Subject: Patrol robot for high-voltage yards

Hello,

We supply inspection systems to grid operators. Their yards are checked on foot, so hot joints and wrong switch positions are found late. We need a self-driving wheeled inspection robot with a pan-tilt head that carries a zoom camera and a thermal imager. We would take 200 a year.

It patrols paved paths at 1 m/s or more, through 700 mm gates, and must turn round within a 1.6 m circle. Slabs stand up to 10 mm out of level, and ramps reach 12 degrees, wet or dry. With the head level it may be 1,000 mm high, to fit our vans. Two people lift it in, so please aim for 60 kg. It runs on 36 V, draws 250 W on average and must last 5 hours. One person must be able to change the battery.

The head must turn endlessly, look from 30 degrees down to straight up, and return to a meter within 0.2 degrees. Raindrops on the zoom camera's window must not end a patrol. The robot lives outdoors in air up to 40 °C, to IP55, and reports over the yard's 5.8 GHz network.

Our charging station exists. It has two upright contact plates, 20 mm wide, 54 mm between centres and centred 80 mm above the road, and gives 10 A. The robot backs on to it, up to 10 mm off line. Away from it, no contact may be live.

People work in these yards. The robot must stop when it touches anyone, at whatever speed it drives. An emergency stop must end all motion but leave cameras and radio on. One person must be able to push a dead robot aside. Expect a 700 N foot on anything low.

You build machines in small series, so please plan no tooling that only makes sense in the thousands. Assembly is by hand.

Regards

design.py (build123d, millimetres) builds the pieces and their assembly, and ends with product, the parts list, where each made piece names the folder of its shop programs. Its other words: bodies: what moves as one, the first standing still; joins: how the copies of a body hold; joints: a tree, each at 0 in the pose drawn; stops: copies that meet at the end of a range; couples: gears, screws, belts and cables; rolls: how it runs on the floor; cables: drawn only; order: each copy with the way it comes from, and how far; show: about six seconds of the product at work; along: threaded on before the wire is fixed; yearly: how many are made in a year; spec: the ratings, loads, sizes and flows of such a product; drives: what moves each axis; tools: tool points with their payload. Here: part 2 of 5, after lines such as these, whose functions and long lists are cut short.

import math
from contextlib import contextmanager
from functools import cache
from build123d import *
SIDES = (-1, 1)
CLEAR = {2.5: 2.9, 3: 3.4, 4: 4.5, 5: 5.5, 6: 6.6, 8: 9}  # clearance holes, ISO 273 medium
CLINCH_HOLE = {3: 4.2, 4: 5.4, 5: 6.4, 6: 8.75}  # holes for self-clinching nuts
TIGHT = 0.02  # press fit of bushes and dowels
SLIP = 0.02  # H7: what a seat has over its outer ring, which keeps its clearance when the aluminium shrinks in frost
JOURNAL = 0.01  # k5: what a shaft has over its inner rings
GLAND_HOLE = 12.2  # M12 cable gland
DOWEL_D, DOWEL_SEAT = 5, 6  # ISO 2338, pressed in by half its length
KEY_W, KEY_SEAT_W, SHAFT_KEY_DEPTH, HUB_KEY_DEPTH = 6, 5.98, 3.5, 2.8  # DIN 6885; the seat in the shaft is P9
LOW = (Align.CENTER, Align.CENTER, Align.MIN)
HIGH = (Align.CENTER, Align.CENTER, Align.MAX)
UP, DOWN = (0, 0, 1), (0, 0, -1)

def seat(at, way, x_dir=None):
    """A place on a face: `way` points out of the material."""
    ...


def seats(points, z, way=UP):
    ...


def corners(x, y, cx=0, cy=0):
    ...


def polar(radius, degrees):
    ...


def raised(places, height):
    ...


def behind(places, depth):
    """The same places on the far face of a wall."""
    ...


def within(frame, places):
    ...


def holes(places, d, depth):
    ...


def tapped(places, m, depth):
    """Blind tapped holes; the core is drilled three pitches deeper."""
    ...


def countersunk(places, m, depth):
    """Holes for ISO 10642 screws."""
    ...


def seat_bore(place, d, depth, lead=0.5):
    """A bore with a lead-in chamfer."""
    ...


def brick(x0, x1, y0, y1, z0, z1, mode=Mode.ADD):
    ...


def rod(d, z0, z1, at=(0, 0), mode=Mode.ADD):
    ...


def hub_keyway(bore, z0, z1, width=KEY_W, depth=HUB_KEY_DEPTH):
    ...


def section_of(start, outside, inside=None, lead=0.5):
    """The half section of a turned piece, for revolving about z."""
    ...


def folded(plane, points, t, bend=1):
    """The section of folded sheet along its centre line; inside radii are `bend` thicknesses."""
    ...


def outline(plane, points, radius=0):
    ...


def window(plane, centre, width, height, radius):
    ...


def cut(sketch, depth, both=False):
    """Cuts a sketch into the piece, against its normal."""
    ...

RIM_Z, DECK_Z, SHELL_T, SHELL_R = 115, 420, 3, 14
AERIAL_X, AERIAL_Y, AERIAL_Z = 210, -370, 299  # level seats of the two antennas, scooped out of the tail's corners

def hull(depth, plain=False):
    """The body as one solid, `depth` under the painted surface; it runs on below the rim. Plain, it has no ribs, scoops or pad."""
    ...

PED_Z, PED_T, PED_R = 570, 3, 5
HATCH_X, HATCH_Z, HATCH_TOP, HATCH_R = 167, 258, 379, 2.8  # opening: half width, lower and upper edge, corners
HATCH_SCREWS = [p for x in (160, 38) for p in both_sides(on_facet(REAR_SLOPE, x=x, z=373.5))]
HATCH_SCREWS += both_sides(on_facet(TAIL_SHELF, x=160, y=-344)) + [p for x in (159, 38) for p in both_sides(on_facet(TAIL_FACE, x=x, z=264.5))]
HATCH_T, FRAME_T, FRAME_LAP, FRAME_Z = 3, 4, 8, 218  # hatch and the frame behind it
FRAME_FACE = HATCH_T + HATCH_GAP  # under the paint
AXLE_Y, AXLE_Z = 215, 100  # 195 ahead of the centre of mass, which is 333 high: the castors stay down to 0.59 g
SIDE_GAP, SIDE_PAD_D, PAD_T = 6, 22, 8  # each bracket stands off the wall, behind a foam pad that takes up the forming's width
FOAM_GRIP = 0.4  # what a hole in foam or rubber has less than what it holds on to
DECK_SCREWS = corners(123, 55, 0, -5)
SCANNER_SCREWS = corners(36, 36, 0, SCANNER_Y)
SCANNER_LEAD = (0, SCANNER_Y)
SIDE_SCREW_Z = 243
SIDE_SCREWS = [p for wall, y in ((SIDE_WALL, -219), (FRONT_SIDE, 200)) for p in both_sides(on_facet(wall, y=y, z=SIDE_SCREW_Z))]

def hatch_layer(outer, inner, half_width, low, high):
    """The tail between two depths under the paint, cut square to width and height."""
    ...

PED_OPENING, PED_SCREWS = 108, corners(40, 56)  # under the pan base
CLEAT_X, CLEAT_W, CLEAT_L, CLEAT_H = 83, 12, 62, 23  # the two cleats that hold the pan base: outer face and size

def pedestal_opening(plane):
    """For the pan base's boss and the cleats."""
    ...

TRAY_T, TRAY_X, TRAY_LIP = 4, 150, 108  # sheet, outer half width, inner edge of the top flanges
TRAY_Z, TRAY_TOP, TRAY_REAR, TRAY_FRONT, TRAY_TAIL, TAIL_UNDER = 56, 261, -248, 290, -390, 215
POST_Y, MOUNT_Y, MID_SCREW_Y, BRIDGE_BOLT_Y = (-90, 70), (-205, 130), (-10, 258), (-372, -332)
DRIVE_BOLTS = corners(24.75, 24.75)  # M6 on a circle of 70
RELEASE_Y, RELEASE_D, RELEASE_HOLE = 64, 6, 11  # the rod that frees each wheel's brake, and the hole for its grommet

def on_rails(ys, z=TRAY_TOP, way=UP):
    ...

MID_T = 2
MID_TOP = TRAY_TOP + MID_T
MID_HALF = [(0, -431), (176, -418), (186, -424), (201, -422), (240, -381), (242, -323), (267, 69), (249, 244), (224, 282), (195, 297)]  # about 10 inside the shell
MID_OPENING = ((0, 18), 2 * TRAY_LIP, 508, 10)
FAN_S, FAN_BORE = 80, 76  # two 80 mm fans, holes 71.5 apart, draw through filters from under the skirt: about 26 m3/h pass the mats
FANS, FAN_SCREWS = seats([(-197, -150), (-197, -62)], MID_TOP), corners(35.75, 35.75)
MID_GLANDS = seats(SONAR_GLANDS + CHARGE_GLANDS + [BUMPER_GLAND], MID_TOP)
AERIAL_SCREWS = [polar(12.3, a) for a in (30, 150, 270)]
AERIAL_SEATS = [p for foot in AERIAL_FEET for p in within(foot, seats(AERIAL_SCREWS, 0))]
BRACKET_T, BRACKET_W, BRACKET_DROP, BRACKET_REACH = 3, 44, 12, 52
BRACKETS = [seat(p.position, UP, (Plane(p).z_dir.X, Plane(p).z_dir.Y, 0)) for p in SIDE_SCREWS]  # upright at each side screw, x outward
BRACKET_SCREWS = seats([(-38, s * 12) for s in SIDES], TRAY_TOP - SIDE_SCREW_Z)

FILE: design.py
BULB_H, BULB_FOOT, BULB_LAP, BULB_PRESS = 10, 2, 8, 2.6
SPLASH_GUARD, GUARD_W, GUARD_DROP, GUARD_T = Pos(-199, -14, TRAY_TOP), 90, 100, 1.5  # between the left tyre and the filters
GUARD_SCREWS = [(s * 30, 12) for s in SIDES]


def mid_outline(plane, inset=0):
    with BuildSketch(plane) as plan:
        Polygon(*MID_HALF, *[(-x, y) for x, y in MID_HALF[:0:-1]], align=None)
        if inset:
            offset(amount=-inset, kind=Kind.INTERSECTION)
    return plan.sketch


def make_mid_deck():
    with BuildPart() as deck:
        extrude(mid_outline(Plane.XY.offset(TRAY_TOP)), amount=MID_T, dir=UP)
        cut(window(Plane.XY.offset(MID_TOP), *MID_OPENING), MID_T)
        holes(on_rails(POST_Y, MID_TOP), CLEAR[8], MID_T)
        holes(on_rails(MOUNT_Y + BRIDGE_BOLT_Y, MID_TOP), CLEAR[6], MID_T)
        holes(AERIAL_SEATS, CLEAR[4], MID_T)
        holes(on_rails(MID_SCREW_Y, MID_TOP), CLEAR[5], MID_T)
        holes([fan * Pos(*p) for fan in FANS for p in FAN_SCREWS] + [p for bracket in BRACKETS for p in raised(within(bracket, BRACKET_SCREWS), MID_T)], CLEAR[4], MID_T)
        holes(within(SPLASH_GUARD, seats(GUARD_SCREWS, MID_T)), CLINCH_HOLE[4], MID_T)
        holes(unit_seats(BEHIND_HATCH, MID_TOP), CLINCH_HOLE[3], MID_T)
        holes(FANS, FAN_BORE, MID_T)
        holes(MID_GLANDS, GLAND_HOLE, MID_T)
    return deck.part


def make_deck_seal():
    """Its foot sticks along the mid deck's edge. Its hollow bulb presses sideways on shell and hatch frame at whatever height they sit; it is drawn solid"""
    with BuildPart() as seal:
        brick(-300, 300, -470, 340, MID_TOP, MID_TOP + BULB_H)
        add(hull(SHELL_T - BULB_PRESS, plain=True), mode=Mode.INTERSECT)
        add(hatch_layer(0, FRAME_FACE + FRAME_T - BULB_PRESS, HATCH_X + FRAME_LAP, FRAME_Z, HATCH_TOP), mode=Mode.SUBTRACT)
        extrude(mid_outline(Plane.XY.offset(MID_TOP), BULB_LAP), amount=BULB_FOOT, dir=UP, mode=Mode.SUBTRACT)
        extrude(mid_outline(Plane.XY.offset(MID_TOP + BULB_FOOT), BULB_FOOT), amount=BULB_H, dir=UP, mode=Mode.SUBTRACT)
        holes(HATCH_SCREWS, 4, FRAME_FACE + FRAME_T)
    return seal.part


def make_splash_guard():
    with BuildPart() as guard:
        extrude(folded(Plane.YZ, [(20, -GUARD_T / 2), (0, -GUARD_T / 2), (0, -GUARD_DROP)], GUARD_T), amount=GUARD_W / 2, both=True)
        fillet(guard.edges().filter_by(Axis.Y).group_by(Axis.Z)[0], 8)
        holes(seats(GUARD_SCREWS, 0), CLEAR[4], GUARD_T)
    return guard.part


def side_screw():
    """A side screw's place, seen from its bracket."""
    return BRACKETS[0].inverse() * SIDE_SCREWS[0]


def make_shell_bracket():
    """It hangs under the mid deck; its leg stands beside the shell's wall."""
    out = Plane(side_screw()).z_dir
    up, middle = Vector(-out.Z, 0, out.X), out * -(SHELL_T + SIDE_GAP + BRACKET_T / 2)
    top = TRAY_TOP - SIDE_SCREW_Z - BRACKET_T / 2
    foot, knee = middle - up * BRACKET_DROP, middle + up * ((top - middle.Z) / up.Z)
    with BuildPart() as bracket:
        extrude(folded(Plane.XZ, [(foot.X, foot.Z), (knee.X, top), (-BRACKET_REACH, top)], BRACKET_T), amount=BRACKET_W / 2, both=True)
        holes([side_screw()], CLINCH_HOLE[5], SHELL_T + SIDE_GAP + BRACKET_T + 1)
        holes(BRACKET_SCREWS, CLINCH_HOLE[4], BRACKET_T)
    return bracket.part


N_THREAD, N_TAP_DRILL = (15.875, 1.058), 14.8  # N connector, 5/8-24 UNEF
AERIAL_POST_L, AERIAL_POST_D, AERIAL_NECK, AERIAL_GAP, AERIAL_THREAD = AERIAL_Z - MID_TOP, 34, 20, 5.5, (*N_THREAD, 18)
AERIAL_SHOULDER = AERIAL_POST_L - SHELL_T - AERIAL_GAP  # a foam ring on it seals under the shell
AERIAL_POST = dict(start=0, outside=[(AERIAL_POST_D, AERIAL_SHOULDER), (AERIAL_NECK, AERIAL_POST_L)], lead=0.3)
AERIAL_NOTCH, AERIAL_TAIL = 6, 23  # in the post's foot, for the lead; where the lead leaves the socket


def make_aerial_post():
    """It takes a knock on the antenna down to the mid deck. On the bench it is turned on to the socket, whose lead hangs through its open bore
    and is then laid in the notch. The shell goes on and comes off over the socket, so the lead stays plugged in."""
    (m, _, depth), top = AERIAL_THREAD, seats([(0, 0)], AERIAL_POST_L)
    with BuildPart() as stem:
        revolve(section_of(**AERIAL_POST), Axis.Z)
        holes(top, m, depth)
        holes(top, N_TAP_DRILL, AERIAL_POST_L)
        tapped(seats(AERIAL_SCREWS, 0, DOWN), 4, 9)
        brick(-AERIAL_NOTCH / 2, AERIAL_NOTCH / 2, 0, AERIAL_POST_D, 0, AERIAL_NOTCH, Mode.SUBTRACT)
    return stem.part


def make_aerial_seal():
    return ring(AERIAL_NECK - FOAM_GRIP, AERIAL_POST_D, 0, PAD_T)


PLATE_T, POST_D, POST_THREAD = 6, 20, (8, 20)
DECK_PLATE_Z = DECK_Z - SHELL_T  # its top
MAST_Z = PED_Z - PED_T  # top of the mast plate
UPPER_POSTS = corners(86, 52)
# The head is located once each way: across and in heading by the two dowelled cleats, which leave 0.1 to each masked pocket wall,
# and fore and aft by one dowel in a slot. The flank screws have flat seats and clearance holes.
HEAD_DOWEL, HEAD_SLOT, CLEAT_PLAY = (42, 0), (10, 5.1), 0.1
CLEAT_DOWELS, CLEAT_SLOT = [(0, s * 24) for s in SIDES], 7  # a round hole places each cleat, and a slot of this length in line with it aims it
CLEATS = [seat((s * (CLEAT_X - CLEAT_PLAY - CLEAT_W / 2), 0, MAST_Z), UP, (s, 0, 0)) for s in SIDES]
CLEAT_BOLTS, HEAD_SCREWS = [(0, s * 11) for s in SIDES], [(s * 23, 15) for s in SIDES]  # from below; y and height of those from the side
MAST_DOWELS = seats([HEAD_DOWEL], MAST_Z) + [p for cleat in CLEATS for p in within(cleat, seats(CLEAT_DOWELS, 0))]
DECK_POST = dict(start=0, outside=[(POST_D, DECK_PLATE_Z - PLATE_T - MID_TOP)], lead=1)
MAST_POST = dict(start=0, outside=[(POST_D, MAST_Z - PLATE_T - DECK_PLATE_Z)], lead=1)


def post(blank, thread=POST_THREAD):
    with BuildPart() as bar:
        revolve(section_of(**blank), Axis.Z)
        tapped([seat((0, 0, blank["outside"][0][1]), UP), seat((0, 0, 0), DOWN)], *thread)
    return bar.part


def make_deck_post():
    return post(DECK_POST)


def make_mast_post():
    return post(MAST_POST)


def make_deck_plate():
    half = [(142, -106), (142, 86), (50, 120), (50, 262)]
    with BuildPart() as plate:
        extrude(outline(Plane.XY, half + [(-x, y) for x, y in half[::-1]], 8), amount=-PLATE_T)
        cut(window(Plane.XY, (0, -2), 138, 160, 20), PLATE_T)
        cut(window(Plane.XY, (0, 134), 50, 56, 15), PLATE_T)
        for s in SIDES:
            cut(window(Plane.XY, (s * 105, -2), 44, 68, 12), PLATE_T)
        holes(seats([SCANNER_LEAD], 0), 66, PLATE_T)
        countersunk(on_rails(POST_Y, 0), 8, PLATE_T)
        holes(seats(UPPER_POSTS, 0), CLEAR[8], PLATE_T)
        holes(seats(DECK_SCREWS + SCANNER_SCREWS, 0), 5, PLATE_T)
    return plate.part


def make_mast_plate():
    with BuildPart() as plate:
        extrude(window(Plane.XY, (0, 0), 204, 136, 14), amount=-PLATE_T)
        holes(seats([(0, 0)], 0), 56, PLATE_T)
        countersunk(seats(UPPER_POSTS, 0), 8, PLATE_T)
        holes([p for cleat in CLEATS for p in within(cleat, seats(CLEAT_BOLTS, -MAST_Z))], CLEAR[6], PLATE_T)
        holes(raised(MAST_DOWELS, -MAST_Z), DOWEL_D - TIGHT, PLATE_T)
        holes(seats(PED_SCREWS, 0), 3, PLATE_T)
    return plate.part


def make_head_cleat():
    """It stands in a pocket of the pan base, whose screws are reached from outside: the head comes off whole, without power."""
    with BuildPart() as cleat:
        Box(CLEAT_W, CLEAT_L, CLEAT_H, align=LOW)
        fillet(cleat.edges().filter_by(Axis.Z), 2)
        chamfer(cleat.edges().group_by(Axis.Z)[-1], 1)
        tapped(seats(CLEAT_BOLTS, 0, DOWN), 6, 13)
        holes(seats(CLEAT_DOWELS[:1], 0, DOWN), DOWEL_D + SLIP, DOWEL_SEAT + 1)
        extrude(window(Plane.XY, CLEAT_DOWELS[1], DOWEL_D + SLIP, CLEAT_SLOT, DOWEL_D), amount=DOWEL_SEAT + 1, mode=Mode.SUBTRACT)
        holes([seat((CLEAT_W / 2, y, z), (1, 0, 0)) for y, z in HEAD_SCREWS], 6, CLEAT_W)
    return cleat.part


MOUNT_H = 20
SHELF_Z = MID_TOP + MOUNT_H + PLATE_T  # top of the equipment plate
SHELF_X, SHELF_REAR, SHELF_FRONT = 148, -236, 212
POWER_BOARD, POWER_BOARD_Y, STANDOFF_H = (160, 90), -182, 10
POWER_BOARD_HOLES = [(x, s * 40) for x in (-75, 0, 75) for s in SIDES]
POWER_PLUGS = {"supply": (-63, 38), "computer": (-51, 38), "head": (-35, 38), "network": (-20, 38), "scanner": (-10, 38), "can": (12, 38), "left drive": (32, 38), "right drive": (54, 38),
               "safety": (-46, -38), "head drives": (-29, -38), "dock": (-19.5, -38), "lamp": (-10, -38), "fans": (12, -38), "rear sonars": (32, -38), "front sonars": (54, -38),
               "battery": (66, -12), "drop sensors": (66, 12)}
# What stands on the equipment plate, or on the mid deck behind the hatch: its middle, its size, whether its two ears point along x, and its sockets.
UNITS = {
    "Computer": ((0, 150), (170, 110, 50), True, {"power": (-44, -42), "can": (-22, -42), "imu": (0, -42), "lan": (22, -42), "audio": (44, -42)}),
    "Converter": ((-58, -4), (64, 74, 32), False, {"in": (-18, 24), "remote": (0, 24), "out": (18, 24)}),
    "Ethernet switch": ((58, -4), (70, 60, 26), False, {"computer": (-24, 18), "scanner": (-8, 18), "radio": (8, 18), "head": (-24, -18), "power": (24, -18)}),
    "Radio": ((58, -88), (70, 56, 26), False, {"lan": (8, 14), "left": (-20, -14), "right": (24, -14)}),
    "Inertial unit": ((0, 56), (30, 26, 16), True, {"usb": (0, 0)}),
    "Contactor": ((-72, -96), (44, 40, 52), False, {"in": (-12, -10), "left": (-12, 10), "right": (12, 10), "coil": (12, -10)}),
    "Safety relay": ((-14, -90), (45, 68, 44), False, {"stop": (0, 26), "reset": (-14, 26), "edge": (14, -22), "coil": (-14, -2), "board": (-6, -26), "left release": (0, 10), "right release": (14, 10)}),
    "Main fuse": ((-48, -326), (68, 20, 28), True, {"battery": (24, 0), "converter": (8, 0), "drives": (-8, 0), "charge": (-24, 0)}),
    "Isolator": ((42, -345), (50, 52, 26), True, {"battery": (14, 19), "out": (-10, 19)}),
    "Charge diode": ((-116, -152), (40, 40, 20), False, {"plus": (-11, -12), "minus": (11, -12), "out": (11, 12), "docked": (-11, 12)}),
}
BEHIND_HATCH = ["Main fuse", "Isolator"]
ON_SHELF = [name for name in UNITS if name not in BEHIND_HATCH]
PLUG_H, EAR_T = 10, 4
SHELF_SLOTS = [((s * x, y), *size, 10) for s in SIDES for x, y, *size in ((68, 66, 60, 38), (122, -10, 30, 100), (95, -208, 22, 42), (124, 174, 28, 52), (58, -4, 48, 48))]  # for cables and air
SHELF_SLOTS += [((0, POWER_BOARD_Y), 128, 64, 10), ((0, 150), 150, 92, 10), (UNITS["Radio"][0], 52, 40, 10)]


def unit_screws(name):
    """Two screws through the ears at its ends."""
    (x, y), (length, width, _), along_x, _ = UNITS[name]
    return [(x + s * (length / 2 + 6), y) if along_x else (x, y + s * (width / 2 + 6)) for s in SIDES]


def unit_seats(names, z, way=UP):
    return seats([p for name in names for p in unit_screws(name)], z, way)


def unit_place(name):
    return Pos(*UNITS[name][0], MID_TOP if name in BEHIND_HATCH else SHELF_Z)


def make_equipment_plate():
    with BuildPart() as plate:
        extrude(window(Plane.XY, (0, (SHELF_REAR + SHELF_FRONT) / 2), 2 * SHELF_X, SHELF_FRONT - SHELF_REAR, 10), amount=-PLATE_T)
        holes(on_rails(POST_Y, 0), POST_D + 8, PLATE_T)
        holes(on_rails(MOUNT_Y, 0), CLEAR[6], PLATE_T)
        for slot in SHELF_SLOTS:
            cut(window(Plane.XY, *slot), PLATE_T)
        holes(unit_seats(ON_SHELF, 0) + seats([(x, y + POWER_BOARD_Y) for x, y in POWER_BOARD_HOLES], 0), 3, PLATE_T)
    return plate.part


def make_power_board():
    with BuildPart() as board:
        extrude(window(Plane.XY, (0, 0), *POWER_BOARD, 3), amount=1.6)
        holes(seats(POWER_BOARD_HOLES, 1.6), 3.2, 1.6)
    return board.part


# ---------------------------------------------------------------- wheel drives
# Each is drawn along its axle: z points outward from the tray's wall, x rearward.
DRIVES = [seat((s * TRAY_X, AXLE_Y, AXLE_Z), (s, 0, 0), (0, -1, 0)) for s in SIDES]
GEAR_RATIO, GEAR_ELBOW, GEAR_FLANGE = 25, -95, 66
SPACER_L, INNER_BEARING = 14, 31
OUTER_BEARING = INNER_BEARING + 12 + SPACER_L
HUB_Z = OUTER_BEARING + 12 + SPACER_L
HOUSING_FLANGE = 8
AXLE_HOUSING = dict(start=-3.8, outside=[(56, 0), (84, HOUSING_FLANGE), (54, 81)],
                    inside=[(50, 0), (36, INNER_BEARING), (42 + SLIP, OUTER_BEARING + 12), (44.5, OUTER_BEARING + 13.85), (42 + SLIP, 73), (47, 81)])  # groove: DIN 472
AXLE = dict(start=1, outside=[(26, INNER_BEARING), (20 + JOURNAL, OUTER_BEARING + 12), (19.98, 109), (9.4, 112.5), (12, 134)], inside=[(14, 28), (0, 134)])
SPACER = dict(start=0, outside=[(25, SPACER_L)], inside=[(20.1, SPACER_L)])
WHEEL_KEY_Z, WHEEL_KEY_L = 96.5, 22
AXLE_KEYWAY = (14, 1, 22, 5, 2.3)  # for the gearbox's shaft and its 5 mm key
TYRE_D, TYRE_W, TYRE_Z, RIM_D, RIM_W, RIM_WALL, HUB_D, HUB_END, WEB = 200, 50, 95, 164, 46, 4, 44, 110, (97, 106)
SPOKES, SPOKE_W, WHEEL_BORE = 5, 16, 20
RIM_ENDS, RIM_DRAFT = (TYRE_Z - RIM_W / 2, TYRE_Z + RIM_W / 2), 2


def make_axle_housing():
    with BuildPart() as housing:
        revolve(section_of(**AXLE_HOUSING), Axis.Z)
        holes(seats(DRIVE_BOLTS, HOUSING_FLANGE), CLEAR[6], HOUSING_FLANGE)
    return housing.part


def key_seat(z, length, d=20):
    """The place of a DIN 6885 key, 6 wide, on the +x side of a shaft."""
    return seat((d / 2, 0, z), (1, 0, 0), (0, 0, 1)), length


def keyway(place, length):
    cut(window(Plane(place), (0, 0), length, KEY_SEAT_W, KEY_W / 2), SHAFT_KEY_DEPTH)


def make_axle():
    with BuildPart() as axle:
        revolve(section_of(**AXLE), Axis.Z)
        hub_keyway(*AXLE_KEYWAY)
        keyway(*key_seat(WHEEL_KEY_Z, WHEEL_KEY_L))
    return axle.part


def make_bearing_spacer():
    with BuildPart() as spacer:
        revolve(section_of(**SPACER), Axis.Z)
    return spacer.part


def rim_casting(stock=0):
    """Ring, five spokes and hub. The mould parts at the spokes' inner face; `stock` is added where the lathe cuts."""
    draft, (low, top), (z0, z1) = math.tan(math.radians(RIM_DRAFT)), RIM_ENDS, WEB
    outer, ring, hub = RIM_D / 2 + stock, RIM_D / 2 - RIM_WALL, HUB_D / 2
    crown = outer + draft * (z0 - low) * (stock > 0)
    with BuildPart() as casting:
        with BuildSketch(Plane.XZ) as half:
            Polygon((0, HUB_Z - stock), (hub, HUB_Z - stock), (hub + draft * (z0 - HUB_Z), z0), (ring - draft * (z0 - low), z0), (ring, low - stock), (outer, low - stock), (crown, z0),
                    (outer, top + stock), (ring, top + stock), (ring - draft * (top - z1), z1), (hub + draft * (HUB_END - z1), z1), (hub, HUB_END + stock), (0, HUB_END + stock), align=None)
            fillet([v for v in half.vertices() if z0 - 0.1 < v.Y < z1 + 0.1 and v.X < outer - 1], 3)
        revolve(axis=Axis.Z)
        with BuildSketch(Plane.XY.offset(z0)) as windows:
            Circle(ring - 5)
            Circle(hub + 7, mode=Mode.SUBTRACT)
            with PolarLocations(RIM_D / 4, SPOKES):
                Rectangle(RIM_D / 2, SPOKE_W, mode=Mode.SUBTRACT)
            fillet(windows.vertices(), 7)
        extrude(amount=z1 - z0, taper=-RIM_DRAFT, mode=Mode.SUBTRACT)
    return casting.part


def make_rim():
    with BuildPart() as rim:
        add(rim_casting())
        seat_bore(seat((0, 0, HUB_Z), DOWN), WHEEL_BORE, HUB_END - HUB_Z)
        hub_keyway(WHEEL_BORE, HUB_Z, HUB_END)
    return rim.part


RELEASE_START, RELEASE_LEVER, RELEASE_BEND, RELEASE_SCREW, RELEASE_CROSS = 46, 48, 9, 52, 3.1  # the rod's inner end, from the motor's axis; its lever and bend; its cross hole
RELEASE_END = 55 - GEAR_ELBOW  # the lever stands 55 off the tray's wall, just behind the wheel


def make_release_lever():
    """Drawn along z from the motor's axis, with its lever toward x."""
    with BuildPart() as lever:
        with BuildLine(Plane.XZ):
            FilletPolyline((0, RELEASE_START), (0, RELEASE_END), (RELEASE_LEVER, RELEASE_END), radius=RELEASE_BEND)
        with BuildSketch(Plane.XY.offset(RELEASE_START)):
            Circle(RELEASE_D / 2)
        sweep()
        holes([seat((RELEASE_D / 2, 0, RELEASE_SCREW), (1, 0, 0))], RELEASE_CROSS, RELEASE_D)
    return lever.part


def make_tyre():
    with BuildPart() as tyre:
        rod(TYRE_D, -TYRE_W / 2, TYRE_W / 2)
        fillet(tyre.edges().filter_by(GeomType.CIRCLE), 8)
        rod(RIM_D, -TYRE_W / 2, TYRE_W / 2, mode=Mode.SUBTRACT)
        for s in SIDES:  # tread notches, staggered from side to side
            with BuildSketch(Plane.XY.offset(s * 4)):
                with PolarLocations(TYRE_D / 2, 24, start_angle=3.75 * s):
                    Rectangle(8, 6)
            extrude(amount=s * TYRE_W / 2, mode=Mode.SUBTRACT)
    return tyre.part


# ---------------------------------------------------------------- pan base and spindle
BASE_W, BASE_L, BASE_BULGE, BASE_CORNER = 180, 152, 210, 22
BASE_Z, BASE_TOP, BASE_BOSS = PED_Z + 1.4, 629, 106
BASE_BAND, BASE_STEP = 20, 1  # its upper third is set back
BASE_GASKET_T, BASE_POCKET, BASE_RIB, BASE_WALL = 2, 52, 14, 4.5  # foam, squeezed by 30%; depth of the two pockets from below, the metal between them, and ahead and behind
WELL_D, WELL_Z, PAN_SEAL_Z = 94, 579, 618
SPINDLE_SCREWS = corners(22, 22)
FLOOR_Z, FLOOR_T = 638, 12
PAN_BEARING_Z = (593, 629)
HUB_RECESS, HUB_RELIEF = 3, 0.3  # the floor seats on the hub's flange alone: the spigot ends short of the recess's bottom
HUB_TOP = FLOOR_Z + HUB_RECESS - HUB_RELIEF
SPINDLE = dict(start=572, outside=[(45.98, WELL_Z), (76, 585), (46, PAN_BEARING_Z[0]), (40 + JOURNAL, 640.5), (30 - TIGHT, 680), (27.7, 683), (30, 692)], inside=[(22.5, 622), (18, 692)])
PAN_HUB = dict(start=589, outside=[(80, 630), (108, FLOOR_Z), (71.98, HUB_TOP)], inside=[(56, PAN_BEARING_Z[0]), (62 + SLIP, HUB_TOP)])
PAN_SPACER = dict(start=0, outside=[(46, PAN_BEARING_Z[1] - PAN_BEARING_Z[0] - 12)], inside=[(40.1, PAN_BEARING_Z[1] - PAN_BEARING_Z[0] - 12)])
HUB_SCREWS = corners(38.5, 27)
RING_SCREWS = [polar(17.5, a) for a in (90, 210, 330)]  # flange of a 22 mm slip ring
PAN_KEY = key_seat(657, 22, 30)


def base_plan(plane, flank=0, end=0):
    """Seen from above, set in by so much at its flanks and at its bulged ends."""
    with BuildSketch(plane) as plan:
        Rectangle(BASE_W - 2 * flank, BASE_L + 2)
        for s in SIDES:
            with Locations((0, s * (BASE_BULGE - BASE_L / 2))):
                Circle(BASE_BULGE - end, mode=Mode.INTERSECT)
        fillet([v for v in plan.vertices() if abs(v.X) > 1], BASE_CORNER - flank)
    return plan.sketch


def on_flanks():
    return [seat((s * BASE_W / 2, y, MAST_Z + z), (s, 0, 0)) for s in SIDES for y, z in HEAD_SCREWS]


def make_pan_base():
    with BuildPart() as base:
        extrude(base_plan(Plane.XY.offset(BASE_Z)), amount=BASE_TOP - BASE_BAND - BASE_Z)
        extrude(base_plan(Plane.XY.offset(BASE_TOP), BASE_STEP, BASE_STEP), amount=-BASE_BAND)
        chamfer(base.edges().group_by(Axis.Z)[-1], 2)
        rod(BASE_BOSS, MAST_Z, BASE_Z)
        top = seat((0, 0, BASE_TOP), UP)
        seat_bore(top, 100, BASE_TOP - PAN_SEAL_Z, 1)
        holes([top], WELL_D, BASE_TOP - WELL_Z)
        holes([top], 46, BASE_TOP - MAST_Z)
        holes(seats(SPINDLE_SCREWS, WELL_Z), 5, WELL_Z - MAST_Z)
        extrude(window(Plane.XY.offset(MAST_Z), HEAD_DOWEL, *HEAD_SLOT, DOWEL_D), amount=DOWEL_SEAT + 1, mode=Mode.SUBTRACT)
        with BuildSketch(Plane.XY.offset(BASE_Z)) as pockets:
            add(base_plan(Plane.XY, BASE_W / 2 - CLEAT_X, BASE_WALL))
            Circle(BASE_BOSS / 2 + 1, mode=Mode.SUBTRACT)
            Rectangle(BASE_RIB, BASE_L, mode=Mode.SUBTRACT)
            fillet([v for v in pockets.vertices() if abs(v.X) < BASE_RIB / 2 + 1], 8.5)
        extrude(amount=BASE_POCKET, mode=Mode.SUBTRACT)
        holes(on_flanks(), CLEAR[6], BASE_W / 2 - CLEAT_X)
    return base.part


def make_base_gasket():
    with BuildPart() as gasket:
        extrude(base_plan(Plane.XY), amount=BASE_GASKET_T)
        cut(pedestal_opening(Plane.XY.offset(BASE_GASKET_T)), BASE_GASKET_T)
    return gasket.part


def make_pan_spindle():
    with BuildPart() as spindle:
        revolve(section_of(**SPINDLE), Axis.Z)
        countersunk(seats(SPINDLE_SCREWS, 585), 5, 6)
        tapped(seats(RING_SCREWS, SPINDLE["start"], DOWN), 3, 7)
        keyway(*PAN_KEY)
    return spindle.part


def make_pan_hub():
    with BuildPart() as hub:
        revolve(section_of(**PAN_HUB), Axis.Z)
        holes(seats(HUB_SCREWS, FLOOR_Z), 5, 8)
    return hub.part


def make_pan_spacer():
    with BuildPart() as spacer:
        revolve(section_of(**PAN_SPACER), Axis.Z)
    return spacer.part


# ---------------------------------------------------------------- worm drive, the same for pan and tilt
# It is drawn on its mounting face z = 0: the worm lies along x, the wheel at -y. It runs in grease. Two dowels that the block is pushed against set the centres.
# Worm and throated wheel come from a gear maker as a lapped pair: line contact, 145 MPa under the head's weight and 220 at stall; 0.06 degrees of backlash.
MODULE, WHEEL_TEETH, WORM_PD, WHEEL_FACE, BACKLASH = 1.5, 50, 18, 12, 0.04
LEAD_ANGLE = math.degrees(math.asin(MODULE / WORM_PD))
WORM_LEAD = math.pi * MODULE / math.cos(math.radians(LEAD_ANGLE))
WHEEL_PD = WHEEL_TEETH * WORM_LEAD / math.pi
CENTRES = round((WHEEL_PD + WORM_PD) / 2, 2)
WORM_H, WORM_L, LUG_IN, LUG_OUT, BLOCK_W, BLOCK_H, BLOCK_BASE = 18, 28, 26, 35, 30, 33, 6
BLOCK_SCREWS, MOTOR_PLATE_SCREWS, MOTOR_PLATE_T = corners(22, 8.8), corners(11, 11), 4

BLOCK_DOWELS = [(s * 26, -(BLOCK_W + DOWEL_D) / 2) for s in SIDES]
SMALL_TEETH, LARGE_TEETH, BELT_CENTRES, MOTOR_Y = 20, 40, 48.6, -11  # GT2 belt of 158
MOTOR_Z = WORM_H + math.sqrt(BELT_CENTRES**2 - MOTOR_Y**2)
MOTOR_SCREWS = corners(15.5, 15.5)  # NEMA 17
SHIM_BORE, SHIM_D, SHIM_T = 16, 21.9, 0.3  # DIN 988, under the motor plate; the thickness is chosen at assembly to take out the worm's end float
WORM_SHOULDER = LUG_OUT - 7 - SHIM_T  # at the motor's end
WORM = dict(start=-LUG_OUT, outside=[(8 + JOURNAL / 2, 7 - LUG_OUT), (10, -WORM_L / 2), (WORM_PD + 2 * MODULE, WORM_L / 2), (10, WORM_SHOULDER), (8 + JOURNAL / 2, LUG_OUT), (7.98, 61)], lead=0.4)
WORM_DEPTH, WORM_FLANK, WORM_NECK_R = 2.25 * MODULE, 20, 0.8
WORM_ROOT_W = round(WORM_LEAD / 2 - 2.5 * MODULE * math.tan(math.radians(WORM_FLANK)), 1)
WORM_FLAT = (42, 50, 0.5)  # for the pulley's set screw: from, to, depth
WHEEL_OD, WHEEL_WEB, WHEEL_RIM, WHEEL_END = 80, 4, 64, 7  # the last is the hub's short end
PAN_WHEEL = dict(start=-27, outside=[(46, -24), (41, -WHEEL_FACE / 2), (WHEEL_OD, WHEEL_FACE / 2), (41, WHEEL_END)], inside=[(30, WHEEL_END)])
TILT_WHEEL = dict(start=-19, outside=[(25, -17), (32, -WHEEL_FACE / 2), (WHEEL_OD, WHEEL_FACE / 2), (32, WHEEL_END)], inside=[(20 + 2 * JOURNAL, WHEEL_END)])  # it passes over a journal


def make_worm():
    tip, root = WORM_PD / 2 + MODULE, WORM_PD / 2 + MODULE - WORM_DEPTH
    mouth = WORM_ROOT_W / 2 + (WORM_DEPTH + 0.5) * math.tan(math.radians(WORM_FLANK))
    with BuildPart() as turn:
        sweep(outline(Plane.XZ, [(root, -WORM_ROOT_W / 2), (tip + 0.5, -mouth), (tip + 0.5, mouth), (root, WORM_ROOT_W / 2)]), Helix(WORM_LEAD, WORM_LEAD, WORM_PD / 2, mode=Mode.PRIVATE), is_frenet=True)
    with BuildPart() as worm:
        revolve(section_of(**WORM), Axis.Z)
        fillet([e for e in worm.edges().filter_by(GeomType.CIRCLE) if abs(e.arc_center.Z) == WORM_L / 2 and e.radius < root], WORM_NECK_R)
        for k in range(-4, 4):
            add(Pos(0, 0, k * WORM_LEAD) * turn.part, mode=Mode.SUBTRACT)
        brick(4 - WORM_FLAT[2], 5, -4, 4, *WORM_FLAT[:2], Mode.SUBTRACT)
    return worm.part


def tooth_gap(z):
    """One gap of the worm wheel in the plane at z, as the worm's section there rolls it out; a tooth points along +x in the middle of the face."""
    slope, advance, tip = math.tan(math.radians(WORM_FLANK)), WORM_LEAD / (2 * math.pi), math.sqrt((WORM_PD / 2 + 1.2 * MODULE)**2 - z**2)

    def flank(side, depth):
        """The point of the wheel that the worm touches at that depth from its axis."""
        radius = math.hypot(depth, z)
        along = side * (WORM_LEAD / 4 + BACKLASH / 2 + (WORM_PD / 2 - radius) * slope) + advance * math.atan2(z, depth)
        touch = (depth - WORM_PD / 2) / (side * slope * depth / radius + advance * z / radius**2)
        return polar(math.hypot(touch, CENTRES - depth), 180 / WHEEL_TEETH + math.degrees(math.atan2(touch, CENTRES - depth) + (along - touch) / (WHEEL_PD / 2)))

    flanks = [[flank(s, tip + k * (CENTRES - WHEEL_OD / 2 - tip) / 4) for k in range(5)] for s in SIDES]
    with BuildSketch(Plane.XY.offset(z)) as gap:
        with BuildLine():
            Spline(*flanks[0])
            Line(flanks[0][-1], flanks[1][-1])
            Spline(*flanks[1][::-1])
            Line(flanks[1][0], flanks[0][0])
        make_face()
    return gap.sketch


def worm_wheel(blank):
    bore, hub = blank["inside"][0][0], blank["outside"][-1][0]
    with BuildPart() as gap:
        loft([tooth_gap(k * (WHEEL_FACE + 0.2) / 6) for k in range(-3, 4)])
    with BuildPart() as wheel:
        revolve(section_of(**blank), Axis.Z)
        Torus(CENTRES, WORM_PD / 2 - MODULE, mode=Mode.SUBTRACT)  # throat
        add([ring(hub + 1, WHEEL_RIM, *sorted((s * WHEEL_WEB / 2, s * WHEEL_FACE / 2))) for s in SIDES], mode=Mode.SUBTRACT)
        add([Rot(0, 0, k * 360 / WHEEL_TEETH) * gap.part for k in range(WHEEL_TEETH)], mode=Mode.SUBTRACT)
        hub_keyway(bore, blank["start"], WHEEL_END)
    return wheel.part


def make_pan_wheel():
    return worm_wheel(PAN_WHEEL)


def make_tilt_wheel():
    return worm_wheel(TILT_WHEEL)


LUG_FACE = seat((LUG_OUT, 0, WORM_H), (1, 0, 0), (0, 1, 0))  # x across the block, y away from the mounting face
WORM_SEATS, WORM_LIP = (22 - TIGHT / 2, 2 * LUG_OUT), 18  # both bearing seats, in line, and the shoulder behind them
MOTOR_FACE = LUG_FACE * Pos(MOTOR_Y, MOTOR_Z - WORM_H)


def make_worm_block():
    with BuildPart() as block:
        brick(-LUG_OUT - 3, LUG_OUT, -BLOCK_W / 2, BLOCK_W / 2, 0, BLOCK_H)
        brick(-LUG_IN, LUG_IN, -BLOCK_W, BLOCK_W, BLOCK_BASE, BLOCK_H, Mode.SUBTRACT)
        seat_bore(LUG_FACE, *WORM_SEATS)
        holes([LUG_FACE], WORM_LIP, 2 * LUG_OUT + 3)
        tapped([LUG_FACE * Pos(*p) for p in MOTOR_PLATE_SCREWS], 3, 6)
        holes(seats(BLOCK_SCREWS, BLOCK_BASE), CLEAR[4], BLOCK_BASE)
    return block.part


def make_motor_plate():
    """It carries the motor in slots that tighten the belt, and holds the worm's bearing in."""
    x, y, half = MOTOR_Y, MOTOR_Z - WORM_H, BLOCK_W / 2
    with BuildPart() as plate:
        extrude(outline(Plane.XY, [(-half - 1.5, -half - 1.5), (half + 1.5, -half - 1.5), (half + 1.5, y + 22), (x - 22, y + 22), (x - 22, y - 23), (-half - 1.5, 12)], 3), amount=MOTOR_PLATE_T)
        holes(seats([(0, 0)], MOTOR_PLATE_T), WORM_LIP, MOTOR_PLATE_T)
        holes(seats(MOTOR_PLATE_SCREWS, MOTOR_PLATE_T), CLEAR[3], MOTOR_PLATE_T)
        cut(window(Plane.XY.offset(MOTOR_PLATE_T), (x, y), 22.4, 24.4, 11.2), MOTOR_PLATE_T)
        for u, v in MOTOR_SCREWS:
            cut(window(Plane.XY.offset(MOTOR_PLATE_T), (x + u, y + v), CLEAR[3], CLEAR[3] + 2, 2), MOTOR_PLATE_T)
    return plate.part


# ---------------------------------------------------------------- column
COLUMN_X, COLUMN_Y, COLUMN_Z, CREASE_Z, COLUMN_TOP, COLUMN_TOP_Y, COLUMN_R = 79, 80, 633, 746, 822, 58, 40
HOOD_T, CHEEK_T, CHEEK_BEVEL = 2.5, 20, 18
TILT_Z, TILT_DRAWN, TILT_RANGE = 750, -3, (-30, 90)
FLOOR_TOP = FLOOR_Z + FLOOR_T
HOOD_SCREWS = [seat((x, s * COLUMN_Y, FLOOR_Z + FLOOR_T / 2), (0, s, 0)) for s in SIDES for x in (-58.5, -19.5, 19.5, 58.5)]
HOOD_BOSSES = [(s * 69, z) for s in SIDES for z in (661, 735)]
FLOOR_BOLTS = [(s * 36, FLOOR_Z + FLOOR_T / 2) for s in SIDES]
FLOOR_DOWELS = [(s * 54, FLOOR_Z + FLOOR_T / 2) for s in SIDES]  # they put both tilt bearings in line
CHEEK_SLOT = 7  # a round hole places each cheek on the rear dowel, and a slot of this length levels it on the front one
PAN_UNIT = seat((0, -CENTRES, FLOOR_TOP), UP, (-1, 0, 0))
TILT_UNIT = seat((-COLUMN_X, CENTRES, TILT_Z), (1, 0, 0), DOWN)
READER_SCREWS = [(46, -7), (46, 7)]  # encoder readers, about their axes
PAN_READER = Pos(0, 0, FLOOR_TOP) * Rot(0, 0, 90)
RIGHT_CHEEK = seat((COLUMN_X, 0, TILT_Z), (-1, 0, 0), UP)  # its inner face: x up, y forward
LIMITS = [RIGHT_CHEEK * Rot(0, 0, s * 90) for s in SIDES]
TILT_READER = RIGHT_CHEEK * Rot(0, 0, -45)  # it passes beside the vane as the cheek goes on
LIMIT_SCREWS = [(41, -8), (41, 8)]
HEAD_BOARD, HEAD_BOARD_HOLES = (110, 58), corners(51, 25)
HEAD_PLUGS = {"tilt motor": (-36, 22), "cameras": (-18.5, 22), "slip ring": (4, 22), "pan motor": (36, 22),
              "pan encoder": (-36, -22), "upper limit": (-21.5, -22), "tilt brake": (-11, -22), "supply": (0, -23), "pan brake": (11, -22), "lower limit": (21.5, -22), "tilt encoder": (36, -22)}
HEAD_BOARD_SEAT = seat((COLUMN_X, 0, 683), (-1, 0, 0), (0, -1, 0))
# Each stepper driver sheds its heat through the board and a soft pad into a land of the right cheek
HEAD_DRIVERS = {axis: (HEAD_PLUGS[f"{axis} motor"][0], 5) for axis in ("pan", "tilt")}
HEAD_BOARD_GAP, THERMAL_PAD = 8, (25, 25, 9)
STOP_R, STOP_M, STOP_DEPTH, STOP_OVER = 55, 8, 7, 3  # the stop screw bears the stalled drive and the head's weight together


def column_profile(plane, inset=0):
    """The column seen from the side."""
    with BuildSketch(plane) as side:
        Polygon((-COLUMN_Y, COLUMN_Z - 40), (COLUMN_Y, COLUMN_Z - 40), (COLUMN_Y, CREASE_Z), (COLUMN_TOP_Y, COLUMN_TOP), (-COLUMN_TOP_Y, COLUMN_TOP), (-COLUMN_Y, CREASE_Z), align=None)
        fillet([v for v in side.vertices() if v.Y > COLUMN_TOP - 1], COLUMN_R)
        fillet([v for v in side.vertices() if abs(v.Y - CREASE_Z) < 0.01], CHEEK_BEVEL + 4)
        if inset:
            offset(amount=-inset)
    return side.sketch


def on_cheek(side, points, x=COLUMN_X + CHEEK_T):
    return [seat((side * x, y, z), (side, 0, 0)) for y, z in points]


def hood_section():
    """The extrusion that wraps the column's back, top and front, with four bosses for the cheeks' screws."""
    with BuildSketch(Plane.YZ) as section:
        add(column_profile(Plane.XY))
        add(column_profile(Plane.XY, HOOD_T), mode=Mode.SUBTRACT)
        with Locations(*[(y + math.copysign(2, y), z) for y, z in HOOD_BOSSES]):
            RectangleRounded(14, 10, 3)
        with Locations((0, COLUMN_Z)):
            Rectangle(3 * COLUMN_Y, 100, align=HIGH[1:], mode=Mode.SUBTRACT)
    return section.sketch


def make_column_hood():
    with BuildPart() as hood:
        extrude(hood_section(), amount=COLUMN_X, both=True)
        for s in SIDES:
            tapped(on_cheek(s, HOOD_BOSSES, COLUMN_X), 4, 12)
        holes(HOOD_SCREWS, CLEAR[3], HOOD_T)
    return hood.part


def make_column_floor():
    with BuildPart() as floor:
        brick(-COLUMN_X, COLUMN_X, HOOD_T - COLUMN_Y, COLUMN_Y - HOOD_T, FLOOR_Z, FLOOR_TOP)
        seat_bore(seat((0, 0, FLOOR_Z), DOWN), 72, HUB_RECESS)
        rod(56, FLOOR_Z, FLOOR_TOP, mode=Mode.SUBTRACT)
        countersunk(seats(HUB_SCREWS, FLOOR_TOP), 5, FLOOR_T)
        holes(within(PAN_UNIT, seats(BLOCK_SCREWS, 0)), 4, FLOOR_T)
        holes(within(PAN_UNIT, seats(BLOCK_DOWELS, 0)), DOWEL_D - TIGHT, DOWEL_SEAT)
        holes(within(PAN_READER, seats(READER_SCREWS, 0)), 3, FLOOR_T)
        tapped(raised(HOOD_SCREWS, -HOOD_T), 3, 9)
        for s in SIDES:
            tapped(on_cheek(s, FLOOR_BOLTS, COLUMN_X), 5, 12)
            holes(on_cheek(s, FLOOR_DOWELS, COLUMN_X), DOWEL_D - TIGHT, DOWEL_SEAT)
            cut(window(Plane.XY.offset(FLOOR_TOP), (s * 60, 0), 28, 56, 9), 9)
            cut(window(Plane.XY.offset(FLOOR_TOP), (s * 37, 50), 48, 26, 9), 9)
    return floor.part


def cheek(side):
    inner, outer = Plane.YZ.offset(side * COLUMN_X), Plane.YZ.offset(side * (COLUMN_X + CHEEK_T))
    with BuildPart() as plate:
        extrude(column_profile(inner), amount=side * CHEEK_T)
        chamfer(plate.edges().group_by(Axis.X)[-(side > 0)].filter_by(lambda e: e.center().Z > COLUMN_Z), CHEEK_BEVEL)
        split(bisect_by=Plane.XY.offset(COLUMN_Z), keep=Keep.TOP)
        axis, = on_cheek(side, [(0, TILT_Z)])
        seat_bore(axis, 35, 8)  # lip seal
        seat_bore(behind([axis], CHEEK_T)[0], 37 + SLIP, 10)  # bearing
        holes(behind(on_cheek(side, FLOOR_DOWELS[:1]), CHEEK_T), DOWEL_D + SLIP, DOWEL_SEAT + 1)
        extrude(window(inner, FLOOR_DOWELS[1], CHEEK_SLOT, DOWEL_D + SLIP, DOWEL_D), amount=side * (DOWEL_SEAT + 1), mode=Mode.SUBTRACT)
        holes([axis], 32, CHEEK_T)
        for points, m, depth in ((HOOD_BOSSES, 4, 14), (FLOOR_BOLTS, 5, 6)):
            holes(on_cheek(side, points), CLEAR[m], CHEEK_T)
            holes(on_cheek(side, points), 2 * m, depth)
        if side < 0:
            extrude(window(inner, (-41, 756), 30, 64, 10), amount=-12, mode=Mode.SUBTRACT)
            tapped(within(TILT_UNIT, seats(BLOCK_SCREWS, 0)), 4, 9)
            holes(within(TILT_UNIT, seats(BLOCK_DOWELS, 0)), DOWEL_D - TIGHT, DOWEL_SEAT)
            extrude(window(inner, (0, 684), 110, 60, 10), amount=-10, mode=Mode.SUBTRACT)
            with BuildSketch(outer):  # the stop screw runs in this groove
                SlotArc(Edge.make_circle(STOP_R, Plane((0, TILT_Z, 0)), TILT_RANGE[0] - STOP_OVER - 90, TILT_RANGE[1] + STOP_OVER - 90), STOP_M + 1)
            extrude(amount=STOP_DEPTH, mode=Mode.SUBTRACT)
        else:
            tapped(within(TILT_READER, seats(READER_SCREWS, 0)) + within(HEAD_BOARD_SEAT, seats(HEAD_BOARD_HOLES, 0)) + [p for frame in LIMITS for p in within(frame, seats(LIMIT_SCREWS, 0))], 3, 8)
            for pocket in (((0, 689), 46, 70, 10), ((0, 664), 90, 20, 10), ((0, 713), 90, 22, 10), ((13, 788), 66, 26, 10)):
                extrude(window(inner, *pocket), amount=16, mode=Mode.SUBTRACT)
    return plate.part


def make_left_cheek():
    return cheek(-1)


def make_right_cheek():
    return cheek(1)


def make_head_board():
    with BuildPart() as board:
        extrude(window(Plane.XY, (0, 0), *HEAD_BOARD, 3), amount=1.6)
        holes(seats(HEAD_BOARD_HOLES, 1.6), 3.2, 1.6)
    return board.part


# ---------------------------------------------------------------- tilt shaft and cradle
# The head is drawn level about the tilt axis; shaft parts have z along that axis, to the right, and x forward.
HEAD = Pos(0, 0, TILT_Z) * Rot(TILT_DRAWN, 0, 0)
SHAFT = HEAD * seat((0, 0, 0), (1, 0, 0), (0, 1, 0))
ARM_X, ARM_T, ARM_TOP, ARM_REAR, ARM_FRONT, ARM_WAIST, LOBE_Z, LOBE_R = 103, 10, 96, -46, 62, 10, -62, 35
SHAFT_END, WHEEL_X, RING_X, HUB_X = ARM_X + ARM_T, WORM_H - COLUMN_X, 58, 100
JOURNAL_END = COLUMN_X + 10
TILT_SHAFT = dict(start=-SHAFT_END, outside=[(19.98, -JOURNAL_END), (20 + JOURNAL, WHEEL_X + WHEEL_END), (25, RING_X), (20 + JOURNAL, JOURNAL_END), (19.98, SHAFT_END)],
                  inside=[(0, 14), (10, SHAFT_END)])
END_KEY_X, END_KEY_L = HUB_X + 0.5, 12  # the hubs' keyways run out at the shaft's ends, so that their keys bear on 9 of their length
SHAFT_KEYS = [(WHEEL_X - 5, 22)] + [(s * (END_KEY_X + 9), 18) for s in SIDES]
WIRE_SLOT = (seat((0, -12.5, 34), (0, -1, 0), (0, 0, 1)), 32, 8)
TILT_HUB = dict(start=0, outside=[(62, 6), (33.98, 13)], inside=[(20, 13)])
ARM_SCREWS = corners(19, 15)
VANE_Z = (7, 9)
WAVE_WASHER = (31, 36.7, 0.4, 1.7)  # behind the right bearing, which floats; it takes up the stack on the shaft: bore, outside, strip, fitted height
TRIP_RING = dict(start=0, outside=[(33, VANE_Z[0]), (64, VANE_Z[1]), (33, 11), (25, 14 - WAVE_WASHER[3])], inside=[(20.05, 14 - WAVE_WASHER[3])], lead=0.3)
TRIP_VANE, TRIP_SCREW_Z = (30, 90), 3.5
CRADLE_T, CRADLE_TONGUE, CRADLE_NOSE = 10, 45, 150
CRADLE_SCREWS = [(y, ARM_TOP - 5.5) for y in (-38, 8, 54)]
BOX_Y, BOX_Z, BOX_DEEP, BOX_WALL = (-12, 44), (-9, 30), 28, 3  # cable box on the right arm
BOX_SCREWS = [(-6.5, 24.5), (38.5, -3.5)]
BOX_GLAND = (SHAFT_END + 15, 8)
BOX_GASKET_T, BOX_SET = 1.5, 1  # foam
BOX = HEAD * Pos(BOX_SET, 0, 0)


def make_tilt_shaft():
    with BuildPart() as shaft:
        revolve(section_of(**TILT_SHAFT), Axis.Z)
        for z, length in SHAFT_KEYS:
            keyway(*key_seat(z, length))
        place, length, width = WIRE_SLOT
        cut(window(Plane(place), (0, 0), length, width, width / 2), 12.5)
    return shaft.part


def set_screw_seat(radius, z):
    return seat((-radius, 0, z), (-1, 0, 0))


def make_tilt_hub():
    with BuildPart() as hub:
        revolve(section_of(**TILT_HUB), Axis.Z)
        hub_keyway(TILT_HUB["inside"][0][0], 0, TILT_HUB["inside"][0][1])
        holes(seats(ARM_SCREWS, 6), 5, 6)
        holes([set_screw_seat(17, 9.5)], 4, 9)
    return hub.part


def make_trip_ring():
    """Its vane enters a limit switch at each end of the tilt."""
    with BuildPart() as ring:
        revolve(section_of(**TRIP_RING), Axis.Z)
        with BuildSketch(Plane.XY.offset(VANE_Z[0])) as waste:
            Circle(50)
            Circle(19, mode=Mode.SUBTRACT)
            Polygon((0, 0), *[polar(45, a) for a in TRIP_VANE], align=None, mode=Mode.SUBTRACT)
            fillet([v for v in waste.vertices() if math.hypot(v.X, v.Y) < 20 and v.Y > 1], 5)
        extrude(amount=VANE_Z[1] - VANE_Z[0], mode=Mode.SUBTRACT)
        holes([set_screw_seat(16.5, TRIP_SCREW_Z)], 4, 9)
    return ring.part


def on_arm(side, points, x=SHAFT_END):
    return [seat((side * x, y, z), (side, 0, 0)) for y, z in points]


def on_lobe(y):
    """Where a straight side from the arm's waist runs into its round end."""
    lean = math.atan2(ARM_WAIST - LOBE_Z, abs(y)) - math.acos(LOBE_R / math.hypot(y, ARM_WAIST - LOBE_Z))
    return math.copysign(LOBE_R * math.cos(lean), y), LOBE_Z + LOBE_R * math.sin(lean)


def arm(side):
    inner, rear, front = Plane.YZ.offset(side * ARM_X), on_lobe(ARM_REAR), on_lobe(ARM_FRONT)
    with BuildPart() as plate:
        with BuildSketch(inner):
            with BuildLine():
                Polyline(rear, (ARM_REAR, ARM_WAIST), (ARM_REAR, ARM_TOP), (ARM_FRONT, ARM_TOP), (ARM_FRONT, ARM_WAIST), front)
                ThreePointArc(front, (0, LOBE_Z - LOBE_R), rear)
            make_face()
        extrude(amount=ARM_T, dir=(side, 0, 0))
        axis = seat((side * ARM_X, 0, 0), (-side, 0, 0))
        seat_bore(axis * Pos(0, 0, -3), 34, ARM_T)
        holes([axis], 63, 3)
        extrude(window(inner, (8, 58), 80, 38, 8), amount=side * 6, mode=Mode.SUBTRACT)
        holes(on_arm(side, ARM_SCREWS), CLEAR[5], ARM_T)
        holes(on_arm(side, CRADLE_SCREWS), CLEAR[4], ARM_T)
        if side < 0:
            holes(on_arm(side, [(0, -STOP_R)]), STOP_M, ARM_T)
        else:
            holes(on_arm(side, BOX_SCREWS), 3, ARM_T)
            holes(behind(on_arm(side, [(0, LOBE_Z)]), ARM_T), 52, 6)
    return plate.part


def make_left_arm():
    return arm(-1)


def make_right_arm():
    return arm(1)


def make_cable_box():
    (y0, y1), (z0, z1) = BOX_Y, BOX_Z
    face = Plane.YZ.offset(SHAFT_END)
    with BuildPart() as box:
        extrude(window(face, ((y0 + y1) / 2, (z0 + z1) / 2), y1 - y0, z1 - z0, 3), amount=BOX_DEEP)
        with BuildSketch(face) as room:
            with Locations(((y0 + y1) / 2, (z0 + z1) / 2 - 1)):
                Rectangle(y1 - y0 - 2 * BOX_WALL, z1 - z0 - 2 * BOX_WALL - 2)
            with Locations(*BOX_SCREWS):
                Rectangle(10, 10, mode=Mode.SUBTRACT)
            fillet(room.vertices(), 2)
        extrude(amount=BOX_DEEP - BOX_WALL, mode=Mode.SUBTRACT)
        holes(on_arm(1, BOX_SCREWS, SHAFT_END + BOX_DEEP), CLEAR[3], BOX_DEEP)
        holes(on_arm(1, BOX_SCREWS, SHAFT_END + BOX_DEEP), 6.5, 4)
        holes(seats([BOX_GLAND], z1), GLAND_HOLE, BOX_WALL + 2)
    return box.part


def make_box_gasket():  # it also covers the hub's keyway
    (y0, y1), (z0, z1) = BOX_Y, BOX_Z
    with BuildPart() as gasket:
        extrude(window(Plane.XY, ((y0 + y1) / 2, (z0 + z1) / 2), y1 - y0, z1 - z0, 3), amount=BOX_GASKET_T)
        holes(seats([(0, 0), ARM_SCREWS[-1]], BOX_GASKET_T), 10, BOX_GASKET_T)
        holes(seats(BOX_SCREWS, BOX_GASKET_T), CLEAR[3], BOX_GASKET_T)
    return gasket.part


# ---------------------------------------------------------------- cameras
# A housing is drawn about its own axis: z forward from the rear end, x to the left, y up.
CAN_X, CAN_W, CAN_H, CAN_CORNER, CAN_WALL, CAN_REAR, CAN_L = 86, 125, 134, 32, 2, -127, 286
CAN_Z = ARM_TOP + CAN_H / 2
CANS = [HEAD * seat((s * CAN_X, CAN_REAR, CAN_Z), (0, 1, 0), (-1, 0, 0)) for s in SIDES]  # thermal imager left, zoom camera right
CAP_SCREWS, CAP_T, FRONT_T, GASKET_T, GASKET_SET = corners(57, 31.5), 5, 8, 1.5, 1.2  # the rear cap is stiff enough to press its gasket with four screws
CAN_BOLTS = corners(9, 30, 0, 8 - CAN_REAR)  # x and z in the floor
SHIELD_SCREW_Y, SHIELD_SCREW_MID, RIB_T = (-90, 146), 56, 8
SLED_T, SLED_W, SLED_Z, SLED_Y = 8, 54, (20, 276), CAN_WALL - CAN_H / 2
SLED_SCREWS = [(0, 29), (0, 266)]  # they hold the sled while the housing is closed and tested
MODULE_H, MODULE_Z, MODULE_LIFT = 60, 215, 20
LENS_Y = SLED_Y + SLED_T + MODULE_LIFT + MODULE_H / 2
MODULE_SCREWS, ENCODER_SCREWS = corners(18, 22, 0, MODULE_Z), corners(20, 20, 0, 55)
WIPER_Y, WIPER_SCREWS, WIPER_SWING = 46, [(-12, 46), (24, 46)], 80
WIPER_BOSS, WIPER_CASE, WIPER_NOSE = 12, ((6, 0), 46, 20, 2), FRONT_T + GASKET_SET  # the drive's boss and face; from that face to the cap's front
WINDOW_D, PANE_D, PANE_T = 56, 70, 3
RETAINER_SCREWS = [polar(42, a) for a in (45, 135, 225, 315)]
LINK_GLAND, SENSOR_GLAND, LAMP_GLAND = (14, 262), (14, 225), (-13, 189)  # y and z on the inner flats
BREATHER_Z = 203  # a membrane under each housing lets the pressure out and in, so that a shower sucks nothing past the seals
MIC_Y, MIC_Z, MIC_X, MIC_D = -14, 188, 46.5, 30  # on the zoom housing's outer flat: y, z and how far out
MIC_FOOT_T = 6
MIC_SCREWS = [(-31.5, MIC_Z + s * 12) for s in SIDES]
LAMP_Y, LAMP_SCREWS = 122, [(0, 104), (0, 140)]


def on_flat(side, points):
    """Places on the upright flat of a housing at that side of its own x."""
    return [seat((side * CAN_W / 2, y, z), (side, 0, 0)) for y, z in points]


def on_bevel(z, zoom=True):
    """A place on the lower outer bevel of a housing."""
    side = -1 if zoom else 1
    return seat((side * (CAN_W - CAN_CORNER) / 2, CAN_CORNER / 2 - CAN_H / 2, z), (side, -1, 0))


THERMAL_GLANDS = on_flat(-1, [LINK_GLAND, SENSOR_GLAND])
ZOOM_GLANDS = on_flat(1, [LINK_GLAND]) + [on_bevel(245), on_bevel(160)] + on_flat(1, [LAMP_GLAND])  # link, head cable, microphone, lamp


def octagon(plane, inset=0):
    with BuildSketch(plane) as shape:
        Rectangle(CAN_W - 2 * inset, CAN_H - 2 * inset)
        chamfer(shape.vertices(), CAN_CORNER - inset * (2 - math.sqrt(2)))
        fillet(shape.vertices(), 2)
    return shape.sketch


def can_section():
    """The extrusion: four bosses for the caps' screws, and a rib for the sunshield's."""
    with BuildSketch() as room:
        add(octagon(Plane.XY, CAN_WALL))
        with Locations(*[(x + math.copysign(3, x), y) for x, y in CAP_SCREWS]):
            RectangleRounded(15, 9, 4, mode=Mode.SUBTRACT)
        with Locations((0, CAN_H / 2)):
            RectangleRounded(10, 2 * RIB_T, 3, mode=Mode.SUBTRACT)
    with BuildSketch() as section:
        add(octagon(Plane.XY))
        add(room.sketch, mode=Mode.SUBTRACT)
    return section.sketch


def can_holes(zoom):
    """Places, diameter or thread, and depth."""
    drilled = [([seat((x, -CAN_H / 2, z), (0, -1, 0)) for x, z in points], CLEAR[m], CAN_WALL) for points, m in ((CAN_BOLTS, 5), (SLED_SCREWS, 4))]
    drilled.append(((ZOOM_GLANDS if zoom else THERMAL_GLANDS) + [on_bevel(BREATHER_Z, zoom)], GLAND_HOLE, CAN_WALL + 0.1))
    threaded = [(seats(CAP_SCREWS, CAN_L) + seats(CAP_SCREWS, 0, DOWN), 3, 10)] + [(on_flat(-1, MIC_SCREWS), 3, 6)] * zoom
    return drilled, threaded, [seat((0, CAN_H / 2, y - CAN_REAR), (0, 1, 0)) for y in SHIELD_SCREW_Y]


def housing(zoom):
    drilled, threaded, shield = can_holes(zoom)
    with BuildPart() as can:
        extrude(can_section(), amount=CAN_L)
        for feature in drilled:
            holes(*feature)
        for feature in threaded:
            tapped(*feature)
        holes(shield, 4, RIB_T)
    return can.part


def make_thermal_housing():
    return housing(False)


def make_zoom_housing():
    return housing(True)


def make_rear_cap():
    with BuildPart() as cap:
        extrude(octagon(Plane.XY), amount=CAP_T)
        holes(seats(CAP_SCREWS, CAP_T), CLEAR[3], CAP_T)
    return cap.part


def make_cap_gasket():
    with BuildPart() as gasket:
        extrude(octagon(Plane.XY, 0.3), amount=GASKET_T)
        extrude(outline(Plane.XY, [(51, -32), (51, 32), (27, 60), (-27, 60), (-51, 32), (-51, -32), (-27, -60), (27, -60)], 3), amount=GASKET_T, mode=Mode.SUBTRACT)
        holes(seats(CAP_SCREWS, GASKET_T), CLEAR[3], GASKET_T)
    return gasket.part


def front_cap(zoom):
    with BuildPart() as cap:
        extrude(octagon(Plane.XY), amount=FRONT_T)
        chamfer(cap.edges().group_by(Axis.Z)[-1], 1)
        lens = seats([(0, LENS_Y)], FRONT_T)
        holes(lens, PANE_D + 0.4, PANE_T + GASKET_SET)
        holes(lens, WINDOW_D, FRONT_T)
        holes(seats(CAP_SCREWS, FRONT_T), CLEAR[3], FRONT_T)
        if zoom:
            holes(seats([(0, WIPER_Y)], FRONT_T), WIPER_BOSS + 0.2, FRONT_T)
            countersunk(seats(WIPER_SCREWS, FRONT_T), 3, FRONT_T)
        else:
            tapped(seats([(x, y + LENS_Y) for x, y in RETAINER_SCREWS], FRONT_T), 3, 5)
    return cap.part


def make_zoom_cap():
    return front_cap(True)


def make_thermal_cap():
    return front_cap(False)


def window_bed(thickness):
    with BuildPart() as bed:
        rod(PANE_D, 0, thickness)
        rod(WINDOW_D + 1, 0, thickness, mode=Mode.SUBTRACT)
    return bed.part


def make_window_gasket():
    return window_bed(GASKET_T)


def make_glazing_tape():
    """It holds the glass flush with the cap, so that the wiper can run off it."""
    return window_bed(GASKET_SET)


def make_wiper_gasket():
    """Squeezed by a fifth between the drive's face and the cap; it rings the boss and both screws"""
    with BuildPart() as gasket:
        extrude(window(Plane.XY, *WIPER_CASE), amount=GASKET_T)
        holes(seats([(0, 0)], GASKET_T), WIPER_BOSS - FOAM_GRIP, GASKET_T)
        holes(seats([(x, y - WIPER_Y) for x, y in WIPER_SCREWS], GASKET_T), CLEAR[3], GASKET_T)
    return gasket.part


def make_window_ring():
    with BuildPart() as ring:
        rod(95, 0, 2)
        rod(WINDOW_D + 2, 0, 2, mode=Mode.SUBTRACT)
        holes(seats(RETAINER_SCREWS, 2), CLEAR[3], 2)
    return ring.part


def make_camera_sled():  # x across, y along the housing, z up
    with BuildPart() as sled:
        extrude(window(Plane.XY, (0, sum(SLED_Z) / 2), SLED_W, SLED_Z[1] - SLED_Z[0], 4), amount=SLED_T)
        cut(window(Plane.XY.offset(SLED_T), (0, MODULE_Z), 24, 52, 6), SLED_T)
        cut(window(Plane.XY.offset(SLED_T), (0, 66), 28, 56, 6), SLED_T)
        cut(window(Plane.XY.offset(SLED_T), (0, 135), 30, 42, 6), SLED_T)
        holes(seats(SLED_SCREWS, SLED_T), 4, SLED_T)
        holes(seats(CAN_BOLTS, SLED_T), 5, SLED_T)
        holes(seats(ENCODER_SCREWS, SLED_T), 3, SLED_T)
        countersunk(seats(MODULE_SCREWS, 0, DOWN), 3, SLED_T)
    return sled.part


# The wiper is drawn from its hub's underside, 3 above the glass. A spring leaf presses on the middle of the rocking blade with 1.2 N, 18 N a metre
BLADE_AT, BLADE_L, BLADE_PIN, BLADE_PIN_L, BLADE_BACK = 54, 68, 3, 16, (1, 6)
BLADE_PIVOT = seat((0, -BLADE_AT, 9), (1, 0, 0), (0, 1, 0))
SPRING_W, SPRING_T, SPRING_R, SPRING_HEEL, SPRING_KNEE, SPRING_ANGLE, SPRING_FREE, SPRING_EYE = 10, 0.4, 1.6, 6, 8, 6, 4, 290
SPRING_MID = SPRING_R + SPRING_T / 2
SPRING_L = (BLADE_AT - SPRING_KNEE) / math.cos(math.radians(SPRING_ANGLE))
WIPER_HUB_H = BLADE_PIVOT.position.Z + polar(SPRING_L, SPRING_ANGLE)[1] + SPRING_R
